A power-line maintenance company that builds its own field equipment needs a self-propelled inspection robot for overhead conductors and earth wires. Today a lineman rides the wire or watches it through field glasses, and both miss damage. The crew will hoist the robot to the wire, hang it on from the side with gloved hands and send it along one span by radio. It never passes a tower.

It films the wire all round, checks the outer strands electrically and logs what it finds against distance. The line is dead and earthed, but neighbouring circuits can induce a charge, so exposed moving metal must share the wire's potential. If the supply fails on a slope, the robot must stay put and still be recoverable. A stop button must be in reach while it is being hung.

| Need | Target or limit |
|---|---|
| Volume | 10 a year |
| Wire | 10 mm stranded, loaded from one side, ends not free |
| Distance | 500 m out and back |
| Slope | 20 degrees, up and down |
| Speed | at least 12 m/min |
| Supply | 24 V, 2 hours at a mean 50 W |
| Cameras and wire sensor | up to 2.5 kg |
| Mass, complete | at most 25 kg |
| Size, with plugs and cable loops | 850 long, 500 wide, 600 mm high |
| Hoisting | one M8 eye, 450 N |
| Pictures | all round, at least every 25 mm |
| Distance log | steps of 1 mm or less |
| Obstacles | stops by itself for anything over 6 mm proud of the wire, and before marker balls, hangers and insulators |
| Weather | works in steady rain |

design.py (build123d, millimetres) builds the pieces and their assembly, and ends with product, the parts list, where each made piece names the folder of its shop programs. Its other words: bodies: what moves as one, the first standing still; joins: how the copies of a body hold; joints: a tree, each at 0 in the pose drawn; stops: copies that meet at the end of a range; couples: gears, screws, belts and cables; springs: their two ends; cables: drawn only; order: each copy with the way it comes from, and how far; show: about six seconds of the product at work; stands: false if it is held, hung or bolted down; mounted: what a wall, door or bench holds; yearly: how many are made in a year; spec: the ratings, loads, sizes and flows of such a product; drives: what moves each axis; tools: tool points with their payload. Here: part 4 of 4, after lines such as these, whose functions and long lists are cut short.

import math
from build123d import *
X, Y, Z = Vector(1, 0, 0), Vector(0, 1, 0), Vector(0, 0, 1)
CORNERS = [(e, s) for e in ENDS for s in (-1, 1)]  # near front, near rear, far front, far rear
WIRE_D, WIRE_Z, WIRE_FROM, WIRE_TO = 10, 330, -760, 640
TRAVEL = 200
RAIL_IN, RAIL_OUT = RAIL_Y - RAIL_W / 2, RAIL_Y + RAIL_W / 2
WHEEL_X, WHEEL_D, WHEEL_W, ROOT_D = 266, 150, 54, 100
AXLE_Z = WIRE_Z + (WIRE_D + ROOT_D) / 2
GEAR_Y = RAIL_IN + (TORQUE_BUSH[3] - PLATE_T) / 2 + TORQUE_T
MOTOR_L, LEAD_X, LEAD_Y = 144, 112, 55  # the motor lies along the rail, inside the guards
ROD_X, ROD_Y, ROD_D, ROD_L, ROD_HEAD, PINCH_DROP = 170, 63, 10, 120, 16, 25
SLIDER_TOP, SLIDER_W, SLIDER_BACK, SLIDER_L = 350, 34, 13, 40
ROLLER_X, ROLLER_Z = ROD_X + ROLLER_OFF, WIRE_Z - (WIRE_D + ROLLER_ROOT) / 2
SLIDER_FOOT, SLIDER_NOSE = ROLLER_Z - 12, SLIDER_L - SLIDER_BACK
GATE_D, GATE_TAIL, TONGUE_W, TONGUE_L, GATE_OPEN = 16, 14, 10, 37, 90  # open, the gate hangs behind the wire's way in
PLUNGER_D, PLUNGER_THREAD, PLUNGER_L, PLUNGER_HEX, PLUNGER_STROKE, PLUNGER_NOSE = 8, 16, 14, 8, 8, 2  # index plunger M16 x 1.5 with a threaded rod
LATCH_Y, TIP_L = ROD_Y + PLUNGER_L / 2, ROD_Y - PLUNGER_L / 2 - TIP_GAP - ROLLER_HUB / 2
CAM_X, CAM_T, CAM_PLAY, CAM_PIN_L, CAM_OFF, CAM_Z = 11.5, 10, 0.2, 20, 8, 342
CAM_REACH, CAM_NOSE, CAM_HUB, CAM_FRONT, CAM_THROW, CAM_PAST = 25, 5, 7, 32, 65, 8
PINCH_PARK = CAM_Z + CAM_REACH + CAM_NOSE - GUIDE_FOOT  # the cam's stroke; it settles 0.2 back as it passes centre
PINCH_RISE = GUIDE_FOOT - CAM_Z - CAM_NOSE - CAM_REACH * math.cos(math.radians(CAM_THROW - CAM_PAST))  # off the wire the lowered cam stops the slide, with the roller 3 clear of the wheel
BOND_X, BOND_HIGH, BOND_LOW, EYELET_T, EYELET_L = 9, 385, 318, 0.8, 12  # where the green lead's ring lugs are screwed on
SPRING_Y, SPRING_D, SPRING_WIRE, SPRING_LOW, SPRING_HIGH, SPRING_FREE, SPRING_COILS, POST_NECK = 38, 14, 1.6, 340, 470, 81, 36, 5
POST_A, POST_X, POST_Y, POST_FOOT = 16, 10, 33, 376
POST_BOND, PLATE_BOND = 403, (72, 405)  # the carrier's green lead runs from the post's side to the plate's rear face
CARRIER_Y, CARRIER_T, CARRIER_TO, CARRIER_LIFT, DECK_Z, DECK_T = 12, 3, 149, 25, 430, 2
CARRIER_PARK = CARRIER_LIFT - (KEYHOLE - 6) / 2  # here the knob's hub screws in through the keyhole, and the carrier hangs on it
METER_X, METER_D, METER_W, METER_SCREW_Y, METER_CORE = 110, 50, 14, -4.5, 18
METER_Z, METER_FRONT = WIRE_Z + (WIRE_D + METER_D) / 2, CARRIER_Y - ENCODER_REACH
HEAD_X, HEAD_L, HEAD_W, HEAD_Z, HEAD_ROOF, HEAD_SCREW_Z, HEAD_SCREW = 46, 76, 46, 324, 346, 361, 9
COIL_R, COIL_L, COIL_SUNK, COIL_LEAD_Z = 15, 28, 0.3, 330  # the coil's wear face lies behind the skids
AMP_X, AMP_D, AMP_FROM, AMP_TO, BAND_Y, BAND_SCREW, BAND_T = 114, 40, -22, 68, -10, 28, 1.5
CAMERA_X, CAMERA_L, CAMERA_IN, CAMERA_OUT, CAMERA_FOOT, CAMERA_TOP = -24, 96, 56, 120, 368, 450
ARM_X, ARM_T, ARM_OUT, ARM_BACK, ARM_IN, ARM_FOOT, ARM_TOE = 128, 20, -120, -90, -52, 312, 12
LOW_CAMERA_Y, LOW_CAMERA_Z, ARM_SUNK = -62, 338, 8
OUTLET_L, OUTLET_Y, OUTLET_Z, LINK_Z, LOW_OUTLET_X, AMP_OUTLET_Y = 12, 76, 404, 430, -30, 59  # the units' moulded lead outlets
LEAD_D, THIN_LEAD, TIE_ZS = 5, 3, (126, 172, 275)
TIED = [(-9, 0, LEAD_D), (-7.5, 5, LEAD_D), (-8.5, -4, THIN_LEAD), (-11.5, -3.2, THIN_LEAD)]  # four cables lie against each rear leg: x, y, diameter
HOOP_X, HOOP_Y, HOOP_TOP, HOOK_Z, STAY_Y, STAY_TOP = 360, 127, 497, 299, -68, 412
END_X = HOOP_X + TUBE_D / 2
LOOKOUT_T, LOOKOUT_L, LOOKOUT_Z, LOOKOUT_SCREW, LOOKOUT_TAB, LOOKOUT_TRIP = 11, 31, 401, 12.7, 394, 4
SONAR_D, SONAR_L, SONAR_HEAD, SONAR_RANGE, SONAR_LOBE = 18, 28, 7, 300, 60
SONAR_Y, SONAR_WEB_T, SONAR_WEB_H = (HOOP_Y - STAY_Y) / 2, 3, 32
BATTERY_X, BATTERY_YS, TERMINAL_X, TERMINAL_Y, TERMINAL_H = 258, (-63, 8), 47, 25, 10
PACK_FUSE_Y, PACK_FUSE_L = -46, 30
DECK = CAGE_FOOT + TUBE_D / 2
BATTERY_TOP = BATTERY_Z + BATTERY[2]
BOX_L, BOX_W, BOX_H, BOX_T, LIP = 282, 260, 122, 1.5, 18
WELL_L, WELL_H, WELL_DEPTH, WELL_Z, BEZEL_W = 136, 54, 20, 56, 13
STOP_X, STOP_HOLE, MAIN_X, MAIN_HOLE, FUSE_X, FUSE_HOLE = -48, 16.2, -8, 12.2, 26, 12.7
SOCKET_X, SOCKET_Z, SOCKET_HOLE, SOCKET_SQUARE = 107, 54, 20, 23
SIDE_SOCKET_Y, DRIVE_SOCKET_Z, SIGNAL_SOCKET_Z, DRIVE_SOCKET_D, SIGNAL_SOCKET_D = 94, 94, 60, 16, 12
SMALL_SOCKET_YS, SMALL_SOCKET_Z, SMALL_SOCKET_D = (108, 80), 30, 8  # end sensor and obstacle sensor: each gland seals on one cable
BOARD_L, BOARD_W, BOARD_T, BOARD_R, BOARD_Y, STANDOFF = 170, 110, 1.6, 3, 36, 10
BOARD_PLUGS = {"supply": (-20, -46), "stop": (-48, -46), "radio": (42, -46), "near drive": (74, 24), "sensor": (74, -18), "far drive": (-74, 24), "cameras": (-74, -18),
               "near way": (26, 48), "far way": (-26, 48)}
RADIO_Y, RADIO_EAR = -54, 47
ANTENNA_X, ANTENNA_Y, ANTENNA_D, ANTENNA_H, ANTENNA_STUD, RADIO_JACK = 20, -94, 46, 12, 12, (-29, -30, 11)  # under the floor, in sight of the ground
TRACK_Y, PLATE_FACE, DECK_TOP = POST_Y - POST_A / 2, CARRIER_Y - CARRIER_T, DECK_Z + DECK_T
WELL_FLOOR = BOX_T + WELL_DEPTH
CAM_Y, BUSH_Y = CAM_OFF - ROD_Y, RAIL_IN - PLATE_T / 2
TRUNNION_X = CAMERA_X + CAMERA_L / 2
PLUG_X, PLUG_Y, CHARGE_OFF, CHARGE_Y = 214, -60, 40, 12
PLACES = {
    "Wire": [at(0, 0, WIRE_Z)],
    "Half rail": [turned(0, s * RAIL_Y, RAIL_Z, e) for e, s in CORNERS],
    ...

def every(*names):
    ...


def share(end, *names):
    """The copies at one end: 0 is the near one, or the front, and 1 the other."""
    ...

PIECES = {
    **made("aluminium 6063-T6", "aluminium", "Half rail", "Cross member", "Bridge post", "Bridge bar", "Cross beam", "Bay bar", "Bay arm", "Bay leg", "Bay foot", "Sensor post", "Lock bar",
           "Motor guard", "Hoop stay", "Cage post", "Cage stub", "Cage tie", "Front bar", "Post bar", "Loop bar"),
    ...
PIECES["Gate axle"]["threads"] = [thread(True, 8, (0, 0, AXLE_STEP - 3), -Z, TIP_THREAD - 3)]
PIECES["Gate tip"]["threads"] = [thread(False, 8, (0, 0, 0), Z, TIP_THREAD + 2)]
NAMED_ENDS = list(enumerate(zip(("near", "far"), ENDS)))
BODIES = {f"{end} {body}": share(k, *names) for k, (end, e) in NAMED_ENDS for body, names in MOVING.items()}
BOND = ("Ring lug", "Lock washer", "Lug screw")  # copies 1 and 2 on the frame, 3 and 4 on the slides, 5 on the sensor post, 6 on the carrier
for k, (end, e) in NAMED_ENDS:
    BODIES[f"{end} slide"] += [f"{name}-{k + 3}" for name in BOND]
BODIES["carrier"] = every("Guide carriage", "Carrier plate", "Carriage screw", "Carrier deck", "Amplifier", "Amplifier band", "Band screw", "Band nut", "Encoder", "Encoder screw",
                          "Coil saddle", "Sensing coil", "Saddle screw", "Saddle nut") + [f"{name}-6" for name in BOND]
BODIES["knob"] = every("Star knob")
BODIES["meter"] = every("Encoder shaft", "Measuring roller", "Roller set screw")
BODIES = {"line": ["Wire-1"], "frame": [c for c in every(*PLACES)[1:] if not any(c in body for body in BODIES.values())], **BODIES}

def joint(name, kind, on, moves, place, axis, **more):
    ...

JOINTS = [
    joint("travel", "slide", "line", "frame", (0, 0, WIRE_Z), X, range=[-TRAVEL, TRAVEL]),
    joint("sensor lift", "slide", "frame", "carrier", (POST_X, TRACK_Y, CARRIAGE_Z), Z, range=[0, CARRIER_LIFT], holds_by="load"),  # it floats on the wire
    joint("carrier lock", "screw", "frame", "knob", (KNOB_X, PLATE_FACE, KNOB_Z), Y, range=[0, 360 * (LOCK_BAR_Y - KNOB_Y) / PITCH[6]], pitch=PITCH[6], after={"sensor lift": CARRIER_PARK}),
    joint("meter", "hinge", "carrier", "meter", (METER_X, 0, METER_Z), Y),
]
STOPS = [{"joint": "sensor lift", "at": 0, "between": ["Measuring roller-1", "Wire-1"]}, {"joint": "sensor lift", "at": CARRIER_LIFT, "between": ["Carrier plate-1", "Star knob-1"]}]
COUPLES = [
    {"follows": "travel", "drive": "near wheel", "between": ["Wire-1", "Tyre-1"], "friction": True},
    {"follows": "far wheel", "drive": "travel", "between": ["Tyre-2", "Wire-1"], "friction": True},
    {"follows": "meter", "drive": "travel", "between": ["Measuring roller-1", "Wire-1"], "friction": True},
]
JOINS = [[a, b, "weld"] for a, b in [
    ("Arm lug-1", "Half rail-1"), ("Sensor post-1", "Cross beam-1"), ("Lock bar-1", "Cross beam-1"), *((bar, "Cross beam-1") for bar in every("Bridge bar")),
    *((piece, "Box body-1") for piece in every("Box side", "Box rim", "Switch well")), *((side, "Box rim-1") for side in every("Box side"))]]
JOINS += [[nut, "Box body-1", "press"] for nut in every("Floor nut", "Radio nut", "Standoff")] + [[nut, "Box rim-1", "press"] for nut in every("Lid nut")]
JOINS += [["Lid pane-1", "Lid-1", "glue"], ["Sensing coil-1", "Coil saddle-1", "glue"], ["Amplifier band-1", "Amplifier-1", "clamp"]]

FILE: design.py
for n, (e, s) in enumerate(CORNERS, 1):
    end, side = 1 + (e < 0), 1 + (s > 0)
    JOINS += [[a, b, "weld"] for a, b in [
        (f"Half rail-{n}", f"Cross member-{end}"), (f"Bridge post-{n}", f"Half rail-{n}"), (f"Bridge post-{n}", f"Bridge bar-{side}"), (f"Gusset-{n}", f"Half rail-{n}"), (f"Gusset-{n}", f"Bridge post-{n}"),
        (f"Bay arm-{n}", f"Half rail-{n}"), (f"Bay arm-{n}", f"Bay bar-{side}"), (f"Bay leg-{n}", f"Bay arm-{n}"), (f"Bay foot-{n}", f"Bay leg-{n}"),
        (f"Cage post-{n}", f"Cage nose-{end}"), (f"Post bar-{end}", f"Cage post-{n}"), (f"Keel-{n}", f"{'Hoop back' if s > 0 else 'Cage nose'}-{end}"), (f"Cage loop-{end}", f"Keel-{n}"), (f"Battery tray-{end}", f"Keel-{n}")]]
    JOINS += [[f"Guide bush-{n}", f"Guide block-{2 * end - 1}", "press"], [f"Roller outer ring-{n}", f"Pinch roller-{end}", "press"], [f"Battery-{n}", f"Battery strap-{end}", "tie"]]
for k, (end, e) in NAMED_ENDS:
    n = k + 1
    JOINTS += [
        joint(f"{end} wheel", "hinge", "frame", f"{end} wheel", (e * WHEEL_X, 0, AXLE_Z), Y),
        joint(f"{end} pinch", "slide", "frame", f"{end} slide", (e * ROD_X, -ROD_Y, SLIDER_TOP), -Z, range=[-PINCH_RISE, PINCH_DROP], after={f"{end} latch": PLUNGER_STROKE, f"{end} gate": GATE_OPEN}),  # with the gate shut, the wire stops it at 0
        joint(f"{end} lever", "hinge", f"{end} slide", f"{end} lever", (e * (ROD_X + CAM_X), CAM_Y, CAM_Z), -X, range=[0, CAM_THROW], after={f"{end} pinch": PINCH_PARK},
              holds_by=[f"Lift cam-{n}", f"Guide block-{2 * n - 1}"]),
        joint(f"{end} gate", "hinge", f"{end} slide", f"{end} gate", (e * ROLLER_X, ROD_Y, ROLLER_Z), X, range=[0, GATE_OPEN], after={f"{end} latch": PLUNGER_STROKE}, holds_by=[f"Plunger pin-{n}", f"Gate tip-{n}"]),
        joint(f"{end} latch", "slide", f"{end} slide", f"{end} latch", (e * ROLLER_X, -LATCH_Y, ROLLER_Z), -Y, range=[0, PLUNGER_STROKE], holds_by=[f"Plunger pin-{n}", f"Plunger barrel-{n}"]),
        joint(f"{end} roller", "hinge", f"{end} gate", f"{end} roller", (e * ROLLER_X, 0, ROLLER_Z), Y)]
    STOPS += [
        {"joint": f"{end} pinch", "at": -PINCH_RISE, "between": [f"Lift cam-{n}", f"Guide block-{2 * n - 1}"]},
        {"joint": f"{end} pinch", "at": PINCH_DROP, "between": [f"Guide rod-{2 * n - 1}", f"Guide block-{2 * n - 1}"]},
        {"joint": f"{end} lever", "at": 0, "between": [f"Lift cam-{n}", f"Latch slider-{n}"]},
        {"joint": f"{end} lever", "at": CAM_THROW, "between": [f"Lift cam-{n}", f"Guide block-{2 * n - 1}"]},
        {"joint": f"{end} gate", "at": 0, "between": [f"Gate tip-{n}", f"Latch slider-{n}"]},
        {"joint": f"{end} gate", "at": GATE_OPEN, "between": [f"Gate axle-{n}", f"Stop pin-{n}"]}]
    COUPLES.append({"follows": f"{end} roller", "drive": "travel", "between": [f"Pinch roller-{n}", "Wire-1"], "friction": True})
    JOINS += [[f"{a}-{n}", f"{b}-{n}", "weld"] for a, b in [
        ("Hoop hook", "Hoop back"), ("Cage nose", "Hoop back"), ("Leg doubler", "Hoop back"), ("Hoop stay", "Hoop hook"), ("Rear stay", "Cage nose"), ("Sensor web", "Rear stay"), ("Sensor web", "Hoop back"),
        ("Cage tie", "Cage nose"), ("Cage tie", "Cage loop"), ("Cage stub", "Cage loop"), ("Loop bar", "Cage loop"), ("Loop bar", "Cage stub")]]
    JOINS += [[f"Cage post-{2 * n}", f"Hoop back-{n}", "weld"], [f"Gate pin-{n}", f"Fork slider-{n}", "press"], [f"Stop pin-{n}", f"Fork slider-{n}", "press"]]
    JOINS += [[collar, f"Hoop back-{n}", "weld"] for collar in share(k, "Seam collar")] + [[f"Float bush-{n}", f"Guide block-{2 * n}", "press"]]
    JOINS += [*([foam, f"Battery tray-{n}", "glue"] for foam in share(k, "Battery pad", "Tray liner")), *([tie, f"Hoop back-{n}", "tie"] for tie in share(k, "Cable tie"))]
    JOINS += [[f"{a}-{n}", f"{b}-{n}", "press"] for a, b in [("Front inner ring", "Wheel shaft"), ("Rear inner ring", "Wheel shaft"), ("Torque bush", "Motor plate"), ("Cam pin", "Latch slider")]]


# ---------------------------------------------------------------- order of assembly

def put(pieces, way=None, travel=60, **more):
    return {"put": [pieces] if isinstance(pieces, str) else pieces, **({"from": list(way), "travel": travel} if way else {}), **more}


def fasten(pieces, travel=45, *way_in):
    """Screws, nuts and washers, each along its own axis; way_in: further moves from there to the open."""
    axes = {copy: [round(v) for v in Plane(PLACES[name][int(n) - 1]).z_dir] for copy in pieces for name, n in [copy.rsplit("-", 1)]}
    return [put(copy, path=[[v * travel for v in axis], *map(list, way_in)]) if way_in else put(copy, axis, travel) for copy, axis in axes.items()]


def group(name, steps, way, travel):
    return [{"group": name, "steps": steps}, put("@" + name, way, travel)]


def wheel_unit(k):
    n = k + 1
    wheel = [put(f"Wheel cheek-{2 * n}"), put(f"Tyre-{n}", -Y), put(f"Wheel cheek-{2 * n - 1}", -Y), *fasten(share(k, "Cheek screw", "Cheek nut"))]
    hanger = [put(f"Wheel hanger-{n}"), put(share(k, "Front outer ring", "Front inner ring"), Y, 20), put(f"Bearing cap-{n}", Y, 20), *fasten(share(k, "Cap screw"))]
    shaft = [put(f"Wheel shaft-{n}"), put(share(k, "Rear outer ring", "Rear inner ring"), Y, 70), put(share(k, "Wheel key", "Motor key"), X, 20)]
    motor = [put(share(k, "Gearmotor", "Gearmotor shaft")), put(f"Torque arm-{n}", -Y), *fasten(share(k, "Motor screw"))]
    steps = [put(f"Motor plate-{n}"), put(f"Torque bush-{n}", -Y, 30), *group(f"shaft {n}", shaft, -Y, 80), *group(f"motor {n}", motor, Y, 60), *fasten(share(k, "Stub washer", "Stub screw", "Torque bolt", "Torque nut")),
             *group(f"wheel {n}", wheel, -Y, 90), put(f"Wheel spacer-{n}", -Y), *group(f"hanger {n}", hanger, -Y, 30), *fasten(share(k, "Shaft washer", "Shaft bolt"))]
    return [*group(f"drive {n}", steps, -Z, 200), put(f"Motor guard-{n}", Y), put(f"Hanger strip-{n}", -Y), *fasten(share(k, "Plate bolt", "Hanger bolt"), 80)]


def pinch_unit(k, e):
    n, steps = k + 1, []
    for c, s in ((2 * n - 1, -1), (2 * n, 1)):
        bushes = [put(f"Guide bush-{2 * n - 1}", -Z, 30), put(f"Guide bush-{2 * n}", Z, 70)] if s < 0 else [put(f"Float bush-{n}", Z, 70)]
        guide = [put(f"Guide block-{c}"), *bushes, *fasten([f"Upper spring post-{c}"])]
        steps += [*group(f"guide {c}", guide, Z, 160), put(f"Guide strip-{c}", s * Y), *fasten([f"Guide screw-{2 * c - j}" for j in (0, 1)]), *fasten([f"Guide nut-{2 * c - j}" for j in (0, 1)], 10)]
    roller = [put(f"Pinch roller-{n}"), put([f"Roller outer ring-{2 * n}", f"Roller inner ring-{2 * n}"], Y, 30), put(f"Roller spacer-{n}", -Y, 70), put([f"Roller outer ring-{2 * n - 1}", f"Roller inner ring-{2 * n - 1}"], -Y, 30)]
    gate = [put(f"Gate axle-{n}"), *group(f"roller {n}", roller, -Y, 80), put(f"Gate tip-{n}", -Y)]
    slide = [put(f"Arch-{n}"), put(share(k, "Latch slider", "Fork slider"), e * X), *fasten(share(k, "Arch screw", "Lower spring post"), 20), put(f"Stop pin-{n}", e * X), *group(f"gate {n}", gate, -Z, 80),
             put(f"Gate pin-{n}", e * X), put(f"Lift cam-{n}", Z), put(f"Cam pin-{n}", e * X), put(share(k, "Plunger barrel", "Plunger pin"), -Y),
             *fasten(share(k, "Handle nut", "Latch handle", "Slide grip", "Grip screw"), 70), *fasten([f"{name}-{k + 3}" for name in BOND], 20)]
    return [*steps, *group(f"slide {n}", slide, -Z, 160), *fasten(share(k, "Guide rod"), 160), put(share(k, "Pinch spring"), e * X, 40), *fasten([f"{name}-{n}" for name in BOND], 30)]


def camera_unit(k, s):
    n = k + 1
    steps = [put(f"Camera shelf-{n}"), put(f"Camera clamp-{n}", Z), *fasten(share(k, "Clamp screw")), put(f"Trunnion-{n}", X), put(f"Camera-{n}", -X), *fasten(share(k, "Trunnion screw", "Clamp knob"), 60)]
    return [*group(f"camera {n}", steps, -Z, 140), *fasten(share(k, "Shelf screw"))]


def end_frame(k, e):
    n = k + 1
    steps = [put(f"Hoop back-{n}"), put(f"Leg doubler-{n}", -e * X), put(share(k, "Seam collar"), -Y, 20), put(f"Cage post-{2 * n}", Z), *group(f"nose {n}", [put(f"Cage nose-{n}"), put(f"Cage post-{2 * n - 1}", Y, 240)], -Y, 220), put(f"Hoop hook-{n}", -Y), put(f"Hoop stay-{n}", Y, 30),
             put(f"Rear stay-{n}", Z, 30), put(f"Sensor web-{n}", e * X), put(f"Post bar-{n}", -e * X), put(share(k, "Keel"), -e * X), put(f"Cage tie-{n}", -e * X), put(f"Cage loop-{n}", -e * X, 120), put(f"Cage stub-{n}", -Z), put(f"Loop bar-{n}", -e * X),
             put(f"Battery tray-{n}", None, path=[[0, 0, 20], [0, 200, 0]]), put(f"Front bar-{n}", e * X, 220), put(f"Bar strip-{n}", -Y), *fasten(share(k, "Bar screw", "Strip screw"), 25),
             put(f"Ballast bar-{n}", -Y), *fasten(share(k, "Ballast screw"), 16, 200 * Z),
             *fasten(share(k, "Strip nut"), 12, 200 * Z), *fasten([f"Bar nut-{2 * n - 1}"], 12, e * 60 * X, 200 * Z), *fasten([f"Bar nut-{2 * n}"], 12, -e * 60 * X, 200 * Z)]
    plate = [put(f"End plate-{n}"), put(f"End sensor-{n}", -e * X), *fasten(share(k, "Sensor screw"))]
    return [*group(f"end frame {n}", steps, e * X, 320), *group(f"end plate {n}", plate, e * X, 60), *fasten(share(k, "Cross bolt"), 150, e * 60 * X), *fasten(share(k, "Hoop bolt", "Leg bolt")),
            *fasten(share(k, "Cross sleeve"), 36, e * 60 * X), *fasten(share(k, "Cross washer", "Dome nut", "Hoop nut", "Leg nut"), 15), *fasten(share(k, "Obstacle sensor", "Obstacle nut"))]


def batteries(k):
    """They go in from the front, over the cage; the rear one first, and is pushed back."""
    n, out = k + 1, [[0, 0, 140], [0, -220, 0]]
    steps = [put([f"{name}-{c}" for name in ("Battery", "Minus terminal", "Plus terminal")], path=path) for c, path in ((2 * n, [[0, BATTERY_YS[0] - BATTERY_YS[1], 0], *out]), (2 * n - 1, out))]
    return [put(f"Battery pad-{n}", path=[[0, 0, 30], [0, 260, 0]]), put(share(k, "Tray liner"), Y, 260), *steps, put(f"Battery strap-{n}", in_place="tied"), *(put(f"{name}-{n}", path=[[0, 0, 5], [0, -140, 0]]) for name in ("Buckle", "Pack fuse", "Charging plug", "Battery plug"))]


UPPER_FRAME = [
    put("Cross member-1"), put(share(0, "Half rail"), -X), put(share(0, "Bridge post"), Z), put(every("Bridge bar"), Z), put(share(1, "Bridge post"), -X), put(share(1, "Half rail"), -Z), put("Cross member-2", -X),
    put("Cross beam-1", Z), put("Lock bar-1", X), put("Sensor post-1", -Z), put(every("Gusset"), Z), put(every("Bay arm"), Z, 100), put("Bay bar-1", -Y), put("Bay bar-2", Y), put(every("Bay leg"), -Z), put(every("Bay foot"), -Z),
    put("Arm lug-1", -Y), *fasten(every("Rail sleeve", "Guide sleeve", "Eye sleeve"), 30), put("Lifting eye-1", Z), *fasten(every("Eye washer", "Eye nut"))]
SADDLE = [put("Coil saddle-1"), put("Sensing coil-1", -Z)]
CARRIER = [
    put("Carrier plate-1"), *fasten([f"{name}-6" for name in BOND], 20), put(every("Encoder", "Encoder shaft"), Y), *fasten(every("Encoder screw")), put("Measuring roller-1", -Y), *fasten(every("Roller set screw")), *group("saddle", SADDLE, -Z, 40),
    *fasten(every("Saddle screw", "Saddle nut")), put("Carrier deck-1", Z, 80), put("Amplifier-1", Z), put("Amplifier band-1", Z), *fasten(every("Band screw", "Band nut"), 20)]
SENSOR = [*fasten([f"{name}-5" for name in BOND], 30), put("Guide track-1", -Y), *fasten(every("Track screw")), put("Guide carriage-1", -Z, 80), {"group": "carrier", "steps": CARRIER},
          put("@carrier", path=[[0, 0, -70], [-6, 0, 0], [0, 0, -110]]), *fasten(every("Carriage screw")), *fasten(every("Star knob"), 25)]
LOW_CAMERA = [put("Camera arm-1"), put("Low camera-1", -X), *fasten(every("Low camera screw"))]
BOX = [
    put("Box body-1"), *fasten(every("Floor nut", "Radio nut"), 12), put(every("Standoff"), -Z, 20), put("Switch well-1", Y),
    put("Box side-1", X), put("Box side-2", -X), *group("rim", [put("Box rim-1"), *fasten(every("Lid nut"), 12)], Z, 60), *fasten(every("Antenna", "Antenna nut"), 130),
    put("Bezel-1", -Y), *fasten(every("Bezel screw", "Bezel nut", "Stop button", "Main switch", "Fuse holder", "Power socket", "Drive socket", "Sensor socket", "Camera socket",
                                       "End socket", "Obstacle socket", "Small panel nut", "Large panel nut", "Socket screw", "Socket nut")), *fasten(every("Lead socket nut"), 45, -40 * Y, 140 * Z),
    put("Control board-1", Z, 130), put("Radio-1", Z, 130), *fasten(every("Board screw", "Radio screw")), put("Lid gasket-1", Z), put(every("Lid spacer"), Z), put("Lid-1", Z), put("Lid pane-1", Z), *fasten(every("Lid screw"))]
BRUSH = [
    put(every("Front brush angle", "Rear brush angle"), X), *fasten(every("Stay bolt", "Stay nut"), 28), put(every("Brush"), X), *fasten(every("Brush screw"), 15)]
ORDER = [
    *UPPER_FRAME, *wheel_unit(0), *wheel_unit(1), *pinch_unit(0, 1), *pinch_unit(1, -1), *SENSOR, *camera_unit(0, -1), *camera_unit(1, 1), *group("low camera", LOW_CAMERA, -Z, 140), *fasten(every("Arm screw")),
    *end_frame(0, 1), *end_frame(1, -1), *BRUSH, *group("control box", BOX, -Y, 320), *fasten(every("Box bolt"), 25), *batteries(0), *batteries(1),
    *fasten(every("Drive plug", "Sensor plug", "Camera plug", "End plug", "Obstacle plug", "Power plug", "Plug boot"), 30), put(every("Cable tie"), in_place="tied"),
    put("Wire-1", X, 1250)]  # in use it comes from the front, under the brush and up between the bristles, with the gates open


# ---------------------------------------------------------------- cables

def cable(d, finish, first, last, *points):
    """From the first direction to the last through points (body, x, y, z)."""
    spots = [Vector(*p[1:]) for p in points]
    ways = [first, *(((b - a) / (b - a).length ** 2 + (c - b) / (c - b).length ** 2).normalized() for a, b, c in zip(spots, spots[1:], spots[2:])), last]
    return {"d": d, "finish": finish, "through": [[p[0], list(spot), [round(v, 2) for v in way]] for p, spot, way in zip(points, spots, ways)]}


def on(body, *points):
    return [(body, *p) for p in points]


def board_plug(name):
    return BOARD_PLUGS[name][0], BOARD_Y + BOARD_PLUGS[name][1], DECK + STANDOFF + BOARD_T


def tied(end, k):
    return [(end * (HOOP_X + TIED[k][0]), HOOP_Y + TIED[k][1], z) for z in (TIE_ZS[0] - 6, *TIE_ZS, TIE_ZS[-1] + 6)]


def motor_lead(end):
    return end * (WHEEL_X - LEAD_X), GEAR_Y + LEAD_Y, AXLE_Z


GREY, BLACK, RED, GREEN, YELLOW = "#9c9a84 plastic", "black rubber", "red plastic", "#1d5a28 plastic", "yellow plastic"
PLUG_Z, POWER_Z, PANEL_Z, PANEL_Y = BATTERY_TOP + 9, DECK + SOCKET_Z, DECK + WELL_Z, WELL_FLOOR - BOX_W / 2
DRIVE_Z, SIGNAL_Z, SIDE_X, INSIDE_X = DECK + DRIVE_SOCKET_Z, DECK + SIGNAL_SOCKET_Z, BOX_L / 2 + 32, BOX_L / 2 - 12
FAR_PLUG_X, SMALL_Z = PLUG_X - 2 * BATTERY_X, DECK + SMALL_SOCKET_Z

# Supply: two 24 V packs, each two 12.8 V 3 Ah lithium iron phosphate blocks with a 10 A fuse between them and its own pole of the main switch, to J1. They are never joined, and an empty socket is dead. No part is on mains.
#   24 V drive rail, 4 A rated, 7 A at most: from the near pack alone, through the panel's 10 A fuse and relay K1; K2 charges it through 47 ohm before K1 closes.
#     K3, whose coil lies beside K1's, puts 15 ohm, 25 W across each motor while K1 is open, so that a freed robot can't run away.
#   24 V control rail, 1.3 A: from each pack through a 3 A fuse and a diode, and from the far one also through the reserve switch Q5. Both packs work until
#     the far one is down to a fifth, by the charge counted; the controller then holds Q5 open, and the near pack runs on alone: 2 hours in all at 50 W.
#     Q5 closes by itself when the near pack falls under 20 V, its fuse blows or the controller resets.
#   24 V payload rail, 0.55 A: from the control rail through Q9, which is open unless the controller closes it, and is shed on the reserve and in a long halt.
#     The reserve then keeps controller and radio (0.08 A) for nearly 7 hours, or the brakes free (0.7 A) for 45 minutes, a tow of 500 m at 11 m/min. Each brake also has a hand release.
#   24 V brake rail, 0.6 A: from the control rail through a contact of K2, so the motors can't feed it; the end and obstacle sensors hang on it too.
#   5 V, 1 A: converter U2, for the controller, its log memory U5, the three encoders and the radio (J7), whose coaxial lead runs to the antenna under the box.
#   Each lead that leaves the box has a self-resetting fuse: cameras 0.75 A, amplifier 0.2 A, brakes 1.1 A, stop loop 0.2 A, encoders 0.2 A, end and obstacle sensors 0.2 A.
# Stop button (J2): breaks the coils of K1 and K2, puts both bridges to sleep and tells the controller; the motors stop and the brakes close, downhill too.
# Near motor (1.9 A, 3.4 A peak): bridge U3, which reports its current and faults; its brake (0.25 A): Q2; its encoder: U1; all by J3, the near drive plug and the near drive cable.
# Far motor, brake and encoder: U4, Q3 and U1, by J4, the far drive plug and the far drive cable.
# Amplifier, coil and distance encoder: J5, the sensor plug and its cable. All six encoder lines are open collector, and pulled up on the board.
# Cameras: J6, the camera plug and its cable, looped from one camera to the next; Q11 sinks their three opto triggers, 5 mA each, every 20 mm of travel.
# End and obstacle sensors: each by its own cable and M8 plug, the near pair to J9 and the far pair to J10. They give 24 V while the way is clear,
#   so a cut lead, a pulled plug or a leak to ground stops the robot in that direction.
CABLES = [
    cable(5, GREY, -Y, -Y, *on("frame", (SOCKET_X, -202, POWER_Z), (125, -250, 62), (184, -282, 60), (263, -270, 72), (339, -232, 100), (374, -182, 130), (382, -132, 162), (366, -84, 172), (325, -46, 152), (284, -8, 128), (240, -8, 127), (PLUG_X, PLUG_Y + 16, PLUG_Z))),
    cable(5, GREY, -Y, -Y, *on("frame", (-SOCKET_X, -238, POWER_Z), (-125, -274, 68), (-165, -290, 70), (-212, -268, 80), (-250, -196, 112), (-305, -116, 152), (-312, -66, 170), (-274, -42, 150), (-262, -16, 138), (-286, -4, 127), (FAR_PLUG_X, PLUG_Y + 16, PLUG_Z))),
    cable(LEAD_D, BLACK, X, -X, *on("frame", (SIDE_X, SIDE_SOCKET_Y, DRIVE_Z), (232, 96, 96), (296, 112, 82), (336, 124, 90), *tied(1, 0), (336, 131, 335), (300, 141, 364), (240, 141, 380), motor_lead(1))),
    cable(LEAD_D, BLACK, -X, X, *on("frame", (-SIDE_X, SIDE_SOCKET_Y, DRIVE_Z), (-232, 90, 112), (-296, 108, 88), (-336, 124, 90), *tied(-1, 0), (-336, 131, 335), (-300, 141, 364), (-240, 141, 380), motor_lead(-1))),

    # It hangs in a loop under the carrier, with slack for its lift.
    cable(LEAD_D, BLACK, X, Z, *on("frame", (SIDE_X, SIDE_SOCKET_Y, SIGNAL_Z), (232, 100, 68), (300, 122, 66), (340, 132, 86), *tied(1, 1), (334, 134, 316), (290, 128, 334), (215, 116, 330)),
          *on("carrier", (160, 98, 318), (126, 70, 345), (AMP_X + 6, AMP_OUTLET_Y, 385), (AMP_X + 6, AMP_OUTLET_Y, DECK_TOP - OUTLET_L))),
    cable(LEAD_D, BLACK, -X, X, *on("frame", (-SIDE_X, SIDE_SOCKET_Y, SIGNAL_Z), (-232, 100, 72), (-300, 122, 66), (-340, 132, 86), *tied(-1, 1), (-334, 134, 316), (-290, 130, 336), (-215, 116, 342), (-150, 104, 348),
                                    (-120, 90, 356), (-112, 78, 388), (CAMERA_X - CAMERA_L / 2 - OUTLET_L, OUTLET_Y, OUTLET_Z))),
    cable(4, BLACK, -Y, -Y, *on("frame", (CAMERA_X, CAMERA_IN - OUTLET_L, LINK_Z), (CAMERA_X, 0, LINK_Z + 12), (CAMERA_X, OUTLET_L - CAMERA_IN, LINK_Z))),
    cable(4, BLACK, X, -Z, *on("frame", (TRUNNION_X + OUTLET_L, -OUTLET_Y, OUTLET_Z), (70, -68, 396), (ARM_X - ARM_T / 2 + LOW_OUTLET_X, LOW_CAMERA_Y, LOW_CAMERA_Z + 12 + OUTLET_L))),
    # Bonds the carrier to its post, past the greased guide, with slack for its lift.
    cable(2, GREEN, -Z, Z, *on("frame", (POST_X + POST_A / 2 + 1.8, POST_Y, POST_BOND - EYELET_L), (30, 38, 374)),
          *on("carrier", (54, 32, 362), (PLATE_BOND[0], CARRIER_Y + 1.8, PLATE_BOND[1] - EYELET_L))),
    cable(3, BLACK, Y, Z, *on("carrier", (METER_X, CARRIER_Y + 32, METER_Z), (AMP_X - 6, AMP_OUTLET_Y, METER_Z + 20), (AMP_X - 6, AMP_OUTLET_Y, DECK_TOP - OUTLET_L))),
    cable(1.2, BLACK, -Y, Y, *on("carrier", (HEAD_X, 1.5 - COIL_R, COIL_LEAD_Z), (HEAD_X, -HEAD_W / 2 - 2, COIL_LEAD_Z), (48, -32, 350), (58, -32, 398), (92, -42, 432), (AMP_X, AMP_FROM, DECK_TOP + AMP_D / 2))),
    cable(3, RED, Y, -Y, *on("frame", (SOCKET_X - 3, 12 - BOX_W / 2, POWER_Z), (80, -70, POWER_Z + 8), (44, -52, POWER_Z + 8), (FUSE_X, PANEL_Y + 32, PANEL_Z))),
    cable(3, RED, Y, -Y, *on("frame", (3 - SOCKET_X, 12 - BOX_W / 2, POWER_Z), (-76, -60, POWER_Z + 16), (-26, -54, POWER_Z + 14), (MAIN_X - 2, PANEL_Y + 26, PANEL_Z - 2))),
    cable(3, RED, Y, -Z, *on("frame", (MAIN_X + 2, PANEL_Y + 26, PANEL_Z + 2), (-10, -34, PANEL_Z + 2), board_plug("supply"))),
    cable(3, RED, -Z, -Y, *on("frame", (FUSE_X, PANEL_Y + 24, PANEL_Z - 5), (21, -70, PANEL_Z - 22), (4, -54, PANEL_Z - 13), (MAIN_X + 2, PANEL_Y + 26, PANEL_Z - 2))),
    cable(3, RED, Y, -Z, *on("frame", (MAIN_X - 2, PANEL_Y + 26, PANEL_Z + 2), (-16, -36, PANEL_Z - 2), board_plug("supply"))),
    cable(3, BLACK, Y, -Z, *on("frame", (SOCKET_X + 3, 12 - BOX_W / 2, POWER_Z), (84, -40, POWER_Z - 2), (10, -16, POWER_Z - 4), board_plug("supply"))),
    cable(3, BLACK, Y, -Z, *on("frame", (-3 - SOCKET_X, 12 - BOX_W / 2, POWER_Z), (-90, -44, POWER_Z - 2), (-44, -20, POWER_Z - 6), board_plug("supply"))),
    cable(4, BLACK, Y, -Z, *on("frame", (STOP_X, PANEL_Y + 26, PANEL_Z), (STOP_X, -36, PANEL_Z - 6), board_plug("stop"))),
    cable(3, GREY, Z, -Z, *on("frame", (10, RADIO_Y + 14, DECK + BOX_T + 22), (26, -25, DECK + 42), board_plug("radio"))),
    cable(3, BLACK, Z, Y, *on("frame", (ANTENNA_X, ANTENNA_Y, DECK + 12), (6, -96, DECK + 25), (-16, -102, DECK + 16), (RADIO_JACK[0], RADIO_Y + RADIO_JACK[1], DECK + BOX_T + RADIO_JACK[2]))),
]
for k, (end, e) in NAMED_ENDS:
    x, plug, gate = e * BATTERY_X, e * BATTERY_X + PLUG_X - BATTERY_X, e * ROLLER_X
    front, rear = BATTERY_YS[0] - TERMINAL_Y, BATTERY_YS[1] + TERMINAL_Y
    charge, way = x - CHARGE_OFF - 16, board_plug(f"{end} way")
    CABLES += [
        cable(3, BLACK, Z, Y, *on("frame", (x + TERMINAL_X, front, BATTERY_TOP), (x + TERMINAL_X, PACK_FUSE_Y - PACK_FUSE_L / 2, BATTERY_TOP + 7))),
        cable(3, BLACK, Y, -Z, *on("frame", (x + TERMINAL_X, PACK_FUSE_Y + PACK_FUSE_L / 2, BATTERY_TOP + 7), (x + TERMINAL_X, 16, BATTERY_TOP + 16), (x + TERMINAL_X, rear, BATTERY_TOP))),
        cable(3, RED, Z, Y, *on("frame", (x - TERMINAL_X, front, BATTERY_TOP), (plug - 3, PLUG_Y - 16, PLUG_Z + 1))),
        cable(4, GREY, Z, Y, *on("frame", (x - TERMINAL_X, rear, BATTERY_TOP), (x - 48, 10, 135), (x - 64, -48, 135), (x - 66, -98, 134), (x - 46, -122, 128), (x - 26, -106, 125), (plug + 5, PLUG_Y - 16, PLUG_Z))),
        cable(5, BLACK, -e * X, -Z, *on("frame", (e * INSIDE_X, SIDE_SOCKET_Y, DRIVE_Z), (e * 88, 78, DRIVE_Z - 20), board_plug(f"{end} drive"))),
        cable(5, BLACK, -e * X, -Z, *on("frame", (e * INSIDE_X, SIDE_SOCKET_Y, SIGNAL_Z), (e * 100, 56, SIGNAL_Z), board_plug(("sensor", "cameras")[k]))),
        *(cable(THIN_LEAD, BLACK, -e * X, -Z, *on("frame", (e * INSIDE_X, y, SMALL_Z), (e * 60, (y + way[1]) / 2, SMALL_Z + 12), (way[0] + s * e * 4, *way[1:]))) for y, s in zip(SMALL_SOCKET_YS, (-1, 1))),
        cable(THIN_LEAD, BLACK, e * X, -Y, *on("frame", (e * SIDE_X, SMALL_SOCKET_YS[0], SMALL_Z), (e * 240, 108, 44), (e * 310, 110, 54), (e * 346, 118, 88), *tied(e, 2), (e * 348, 116, 325), (e * 342, 98, 368),
                                               (e * 347, 64, 388), (e * (END_X - LOOKOUT_T / 2), LOOKOUT_L / 2 + OUTLET_L, LOOKOUT_Z - 8))),
        cable(THIN_LEAD, BLACK, e * X, e * X, *on("frame", (e * SIDE_X, SMALL_SOCKET_YS[1], SMALL_Z), (e * 240, 86, 46), (e * 306, 98, 58), (e * 340, 114, 90), *tied(e, 3), (e * 336, 116, 298), (e * 311, 104, 302),
                                                  (e * 304, 99, 319), (e * (HOOP_X + SONAR_WEB_T / 2 - SONAR_L - OUTLET_L), SONAR_Y, WIRE_Z))),
        cable(2, YELLOW, -X, X, *on("frame", (charge, CHARGE_Y + 4, PLUG_Z), (charge - 10, 25, PLUG_Z - 6), (x - TERMINAL_X - 8, rear, BATTERY_TOP - 6))),
        cable(2, YELLOW, -X, X, *on("frame", (charge, CHARGE_Y - 4, PLUG_Z), (charge - 12, -6, PLUG_Z - 1), (charge - 11, front + 14, BATTERY_TOP), (x - TERMINAL_X - 8, front, BATTERY_TOP - 5))),
        # Bonds the slide to the frame, past its bushes; both ends lie in front of the wire's way in.
        cable(2, GREEN, -Z, Z, *on("frame", (e * (ROD_X - BOND_X), -RAIL_IN - 1.8, BOND_HIGH - EYELET_L), (e * (ROD_X - BOND_X + 2), -86, 360)),
              *on(f"{end} slide", (e * (ROD_X - 2), -104, 300), (gate - e * 2, -100, 252), (gate + e * 12, -78, 228), (gate + e * 18, -62, 256), (e * (ROD_X + SLIDER_NOSE + 1.8), -ROD_Y, BOND_LOW - EYELET_L)))]

WHEEL_TURN = math.degrees(TRAVEL / (ROOT_D / 2))


def both(**moves):
    return {f"{end} {name}": value for k, (end, e) in NAMED_ENDS for name, value in moves.items()}


product = {
    "name": "Power line inspection robot",
    "yearly": 10,
    "pieces": PIECES,
    "bodies": BODIES,
    "joins": JOINS,
    "joints": JOINTS,
    "stops": STOPS,
    "couples": COUPLES,
    "springs": [{"copy": f"Pinch spring-{n}", "from": [f"{'near' if e > 0 else 'far'} slide", [e * ROD_X, s * SPRING_Y, SPRING_LOW + POST_NECK / 2]], "to": ["frame", [e * ROD_X, s * SPRING_Y, SPRING_HIGH - POST_NECK / 2]]}
                for n, (e, s) in enumerate(CORNERS, 1)],
    # 0.095 N m x 60 x 0.72 at 3000 rpm; the bridges' 3.4 A limit gives the peak. Climbing 20 degrees and speeding up asks 2.4 N m of each.
    "drives": [{"joint": f"{end} wheel", "by": share(k, "Gearmotor", "Gearmotor shaft"), "rated": 4, "peak": 7, "speed": 300, "brake": True} for k, (end, e) in NAMED_ENDS],
    "tools": [{"on": "Cross beam-1", "at": [0, 0, WIRE_Z], "payload_kg": 2.5}],
    "cables": CABLES,
    "order": ORDER,
    "show": [
        {"move": {"sensor lift": CARRIER_PARK, **both(lever=2 * CAM_THROW / 3, pinch=PINCH_PARK)}, "seconds": 0.3},
        {"move": both(lever=CAM_THROW, latch=PLUNGER_STROKE), "seconds": 0.3},
        {"move": both(gate=GATE_OPEN), "seconds": 0.6},
        {"move": both(gate=0), "seconds": 0.6},
        {"move": both(lever=2 * CAM_THROW / 3, latch=0), "seconds": 0.3},
        {"move": {"sensor lift": 0, **both(lever=0, pinch=0)}, "seconds": 0.4},
        {"move": {"near wheel": 0.95 * WHEEL_TURN}, "seconds": 1.2},
        {"move": {"near wheel": -0.95 * WHEEL_TURN}, "seconds": 2.2},
        {"move": {"near wheel": 0}, "seconds": 1.2}],
    "stands": False,
    "mounted": ["Wire-1"],
    "spec": {"grams": 18650, "volts": 24, "watts": 50, "run_hours": 2, "mates": [["Lifting eye-1", "M8"]],
             "loads": [{"on": "Lifting eye-1", "newtons": 450, "way": [0, 0, 1]}, {"joint": "near wheel", "newton_metres": 7}]},
}
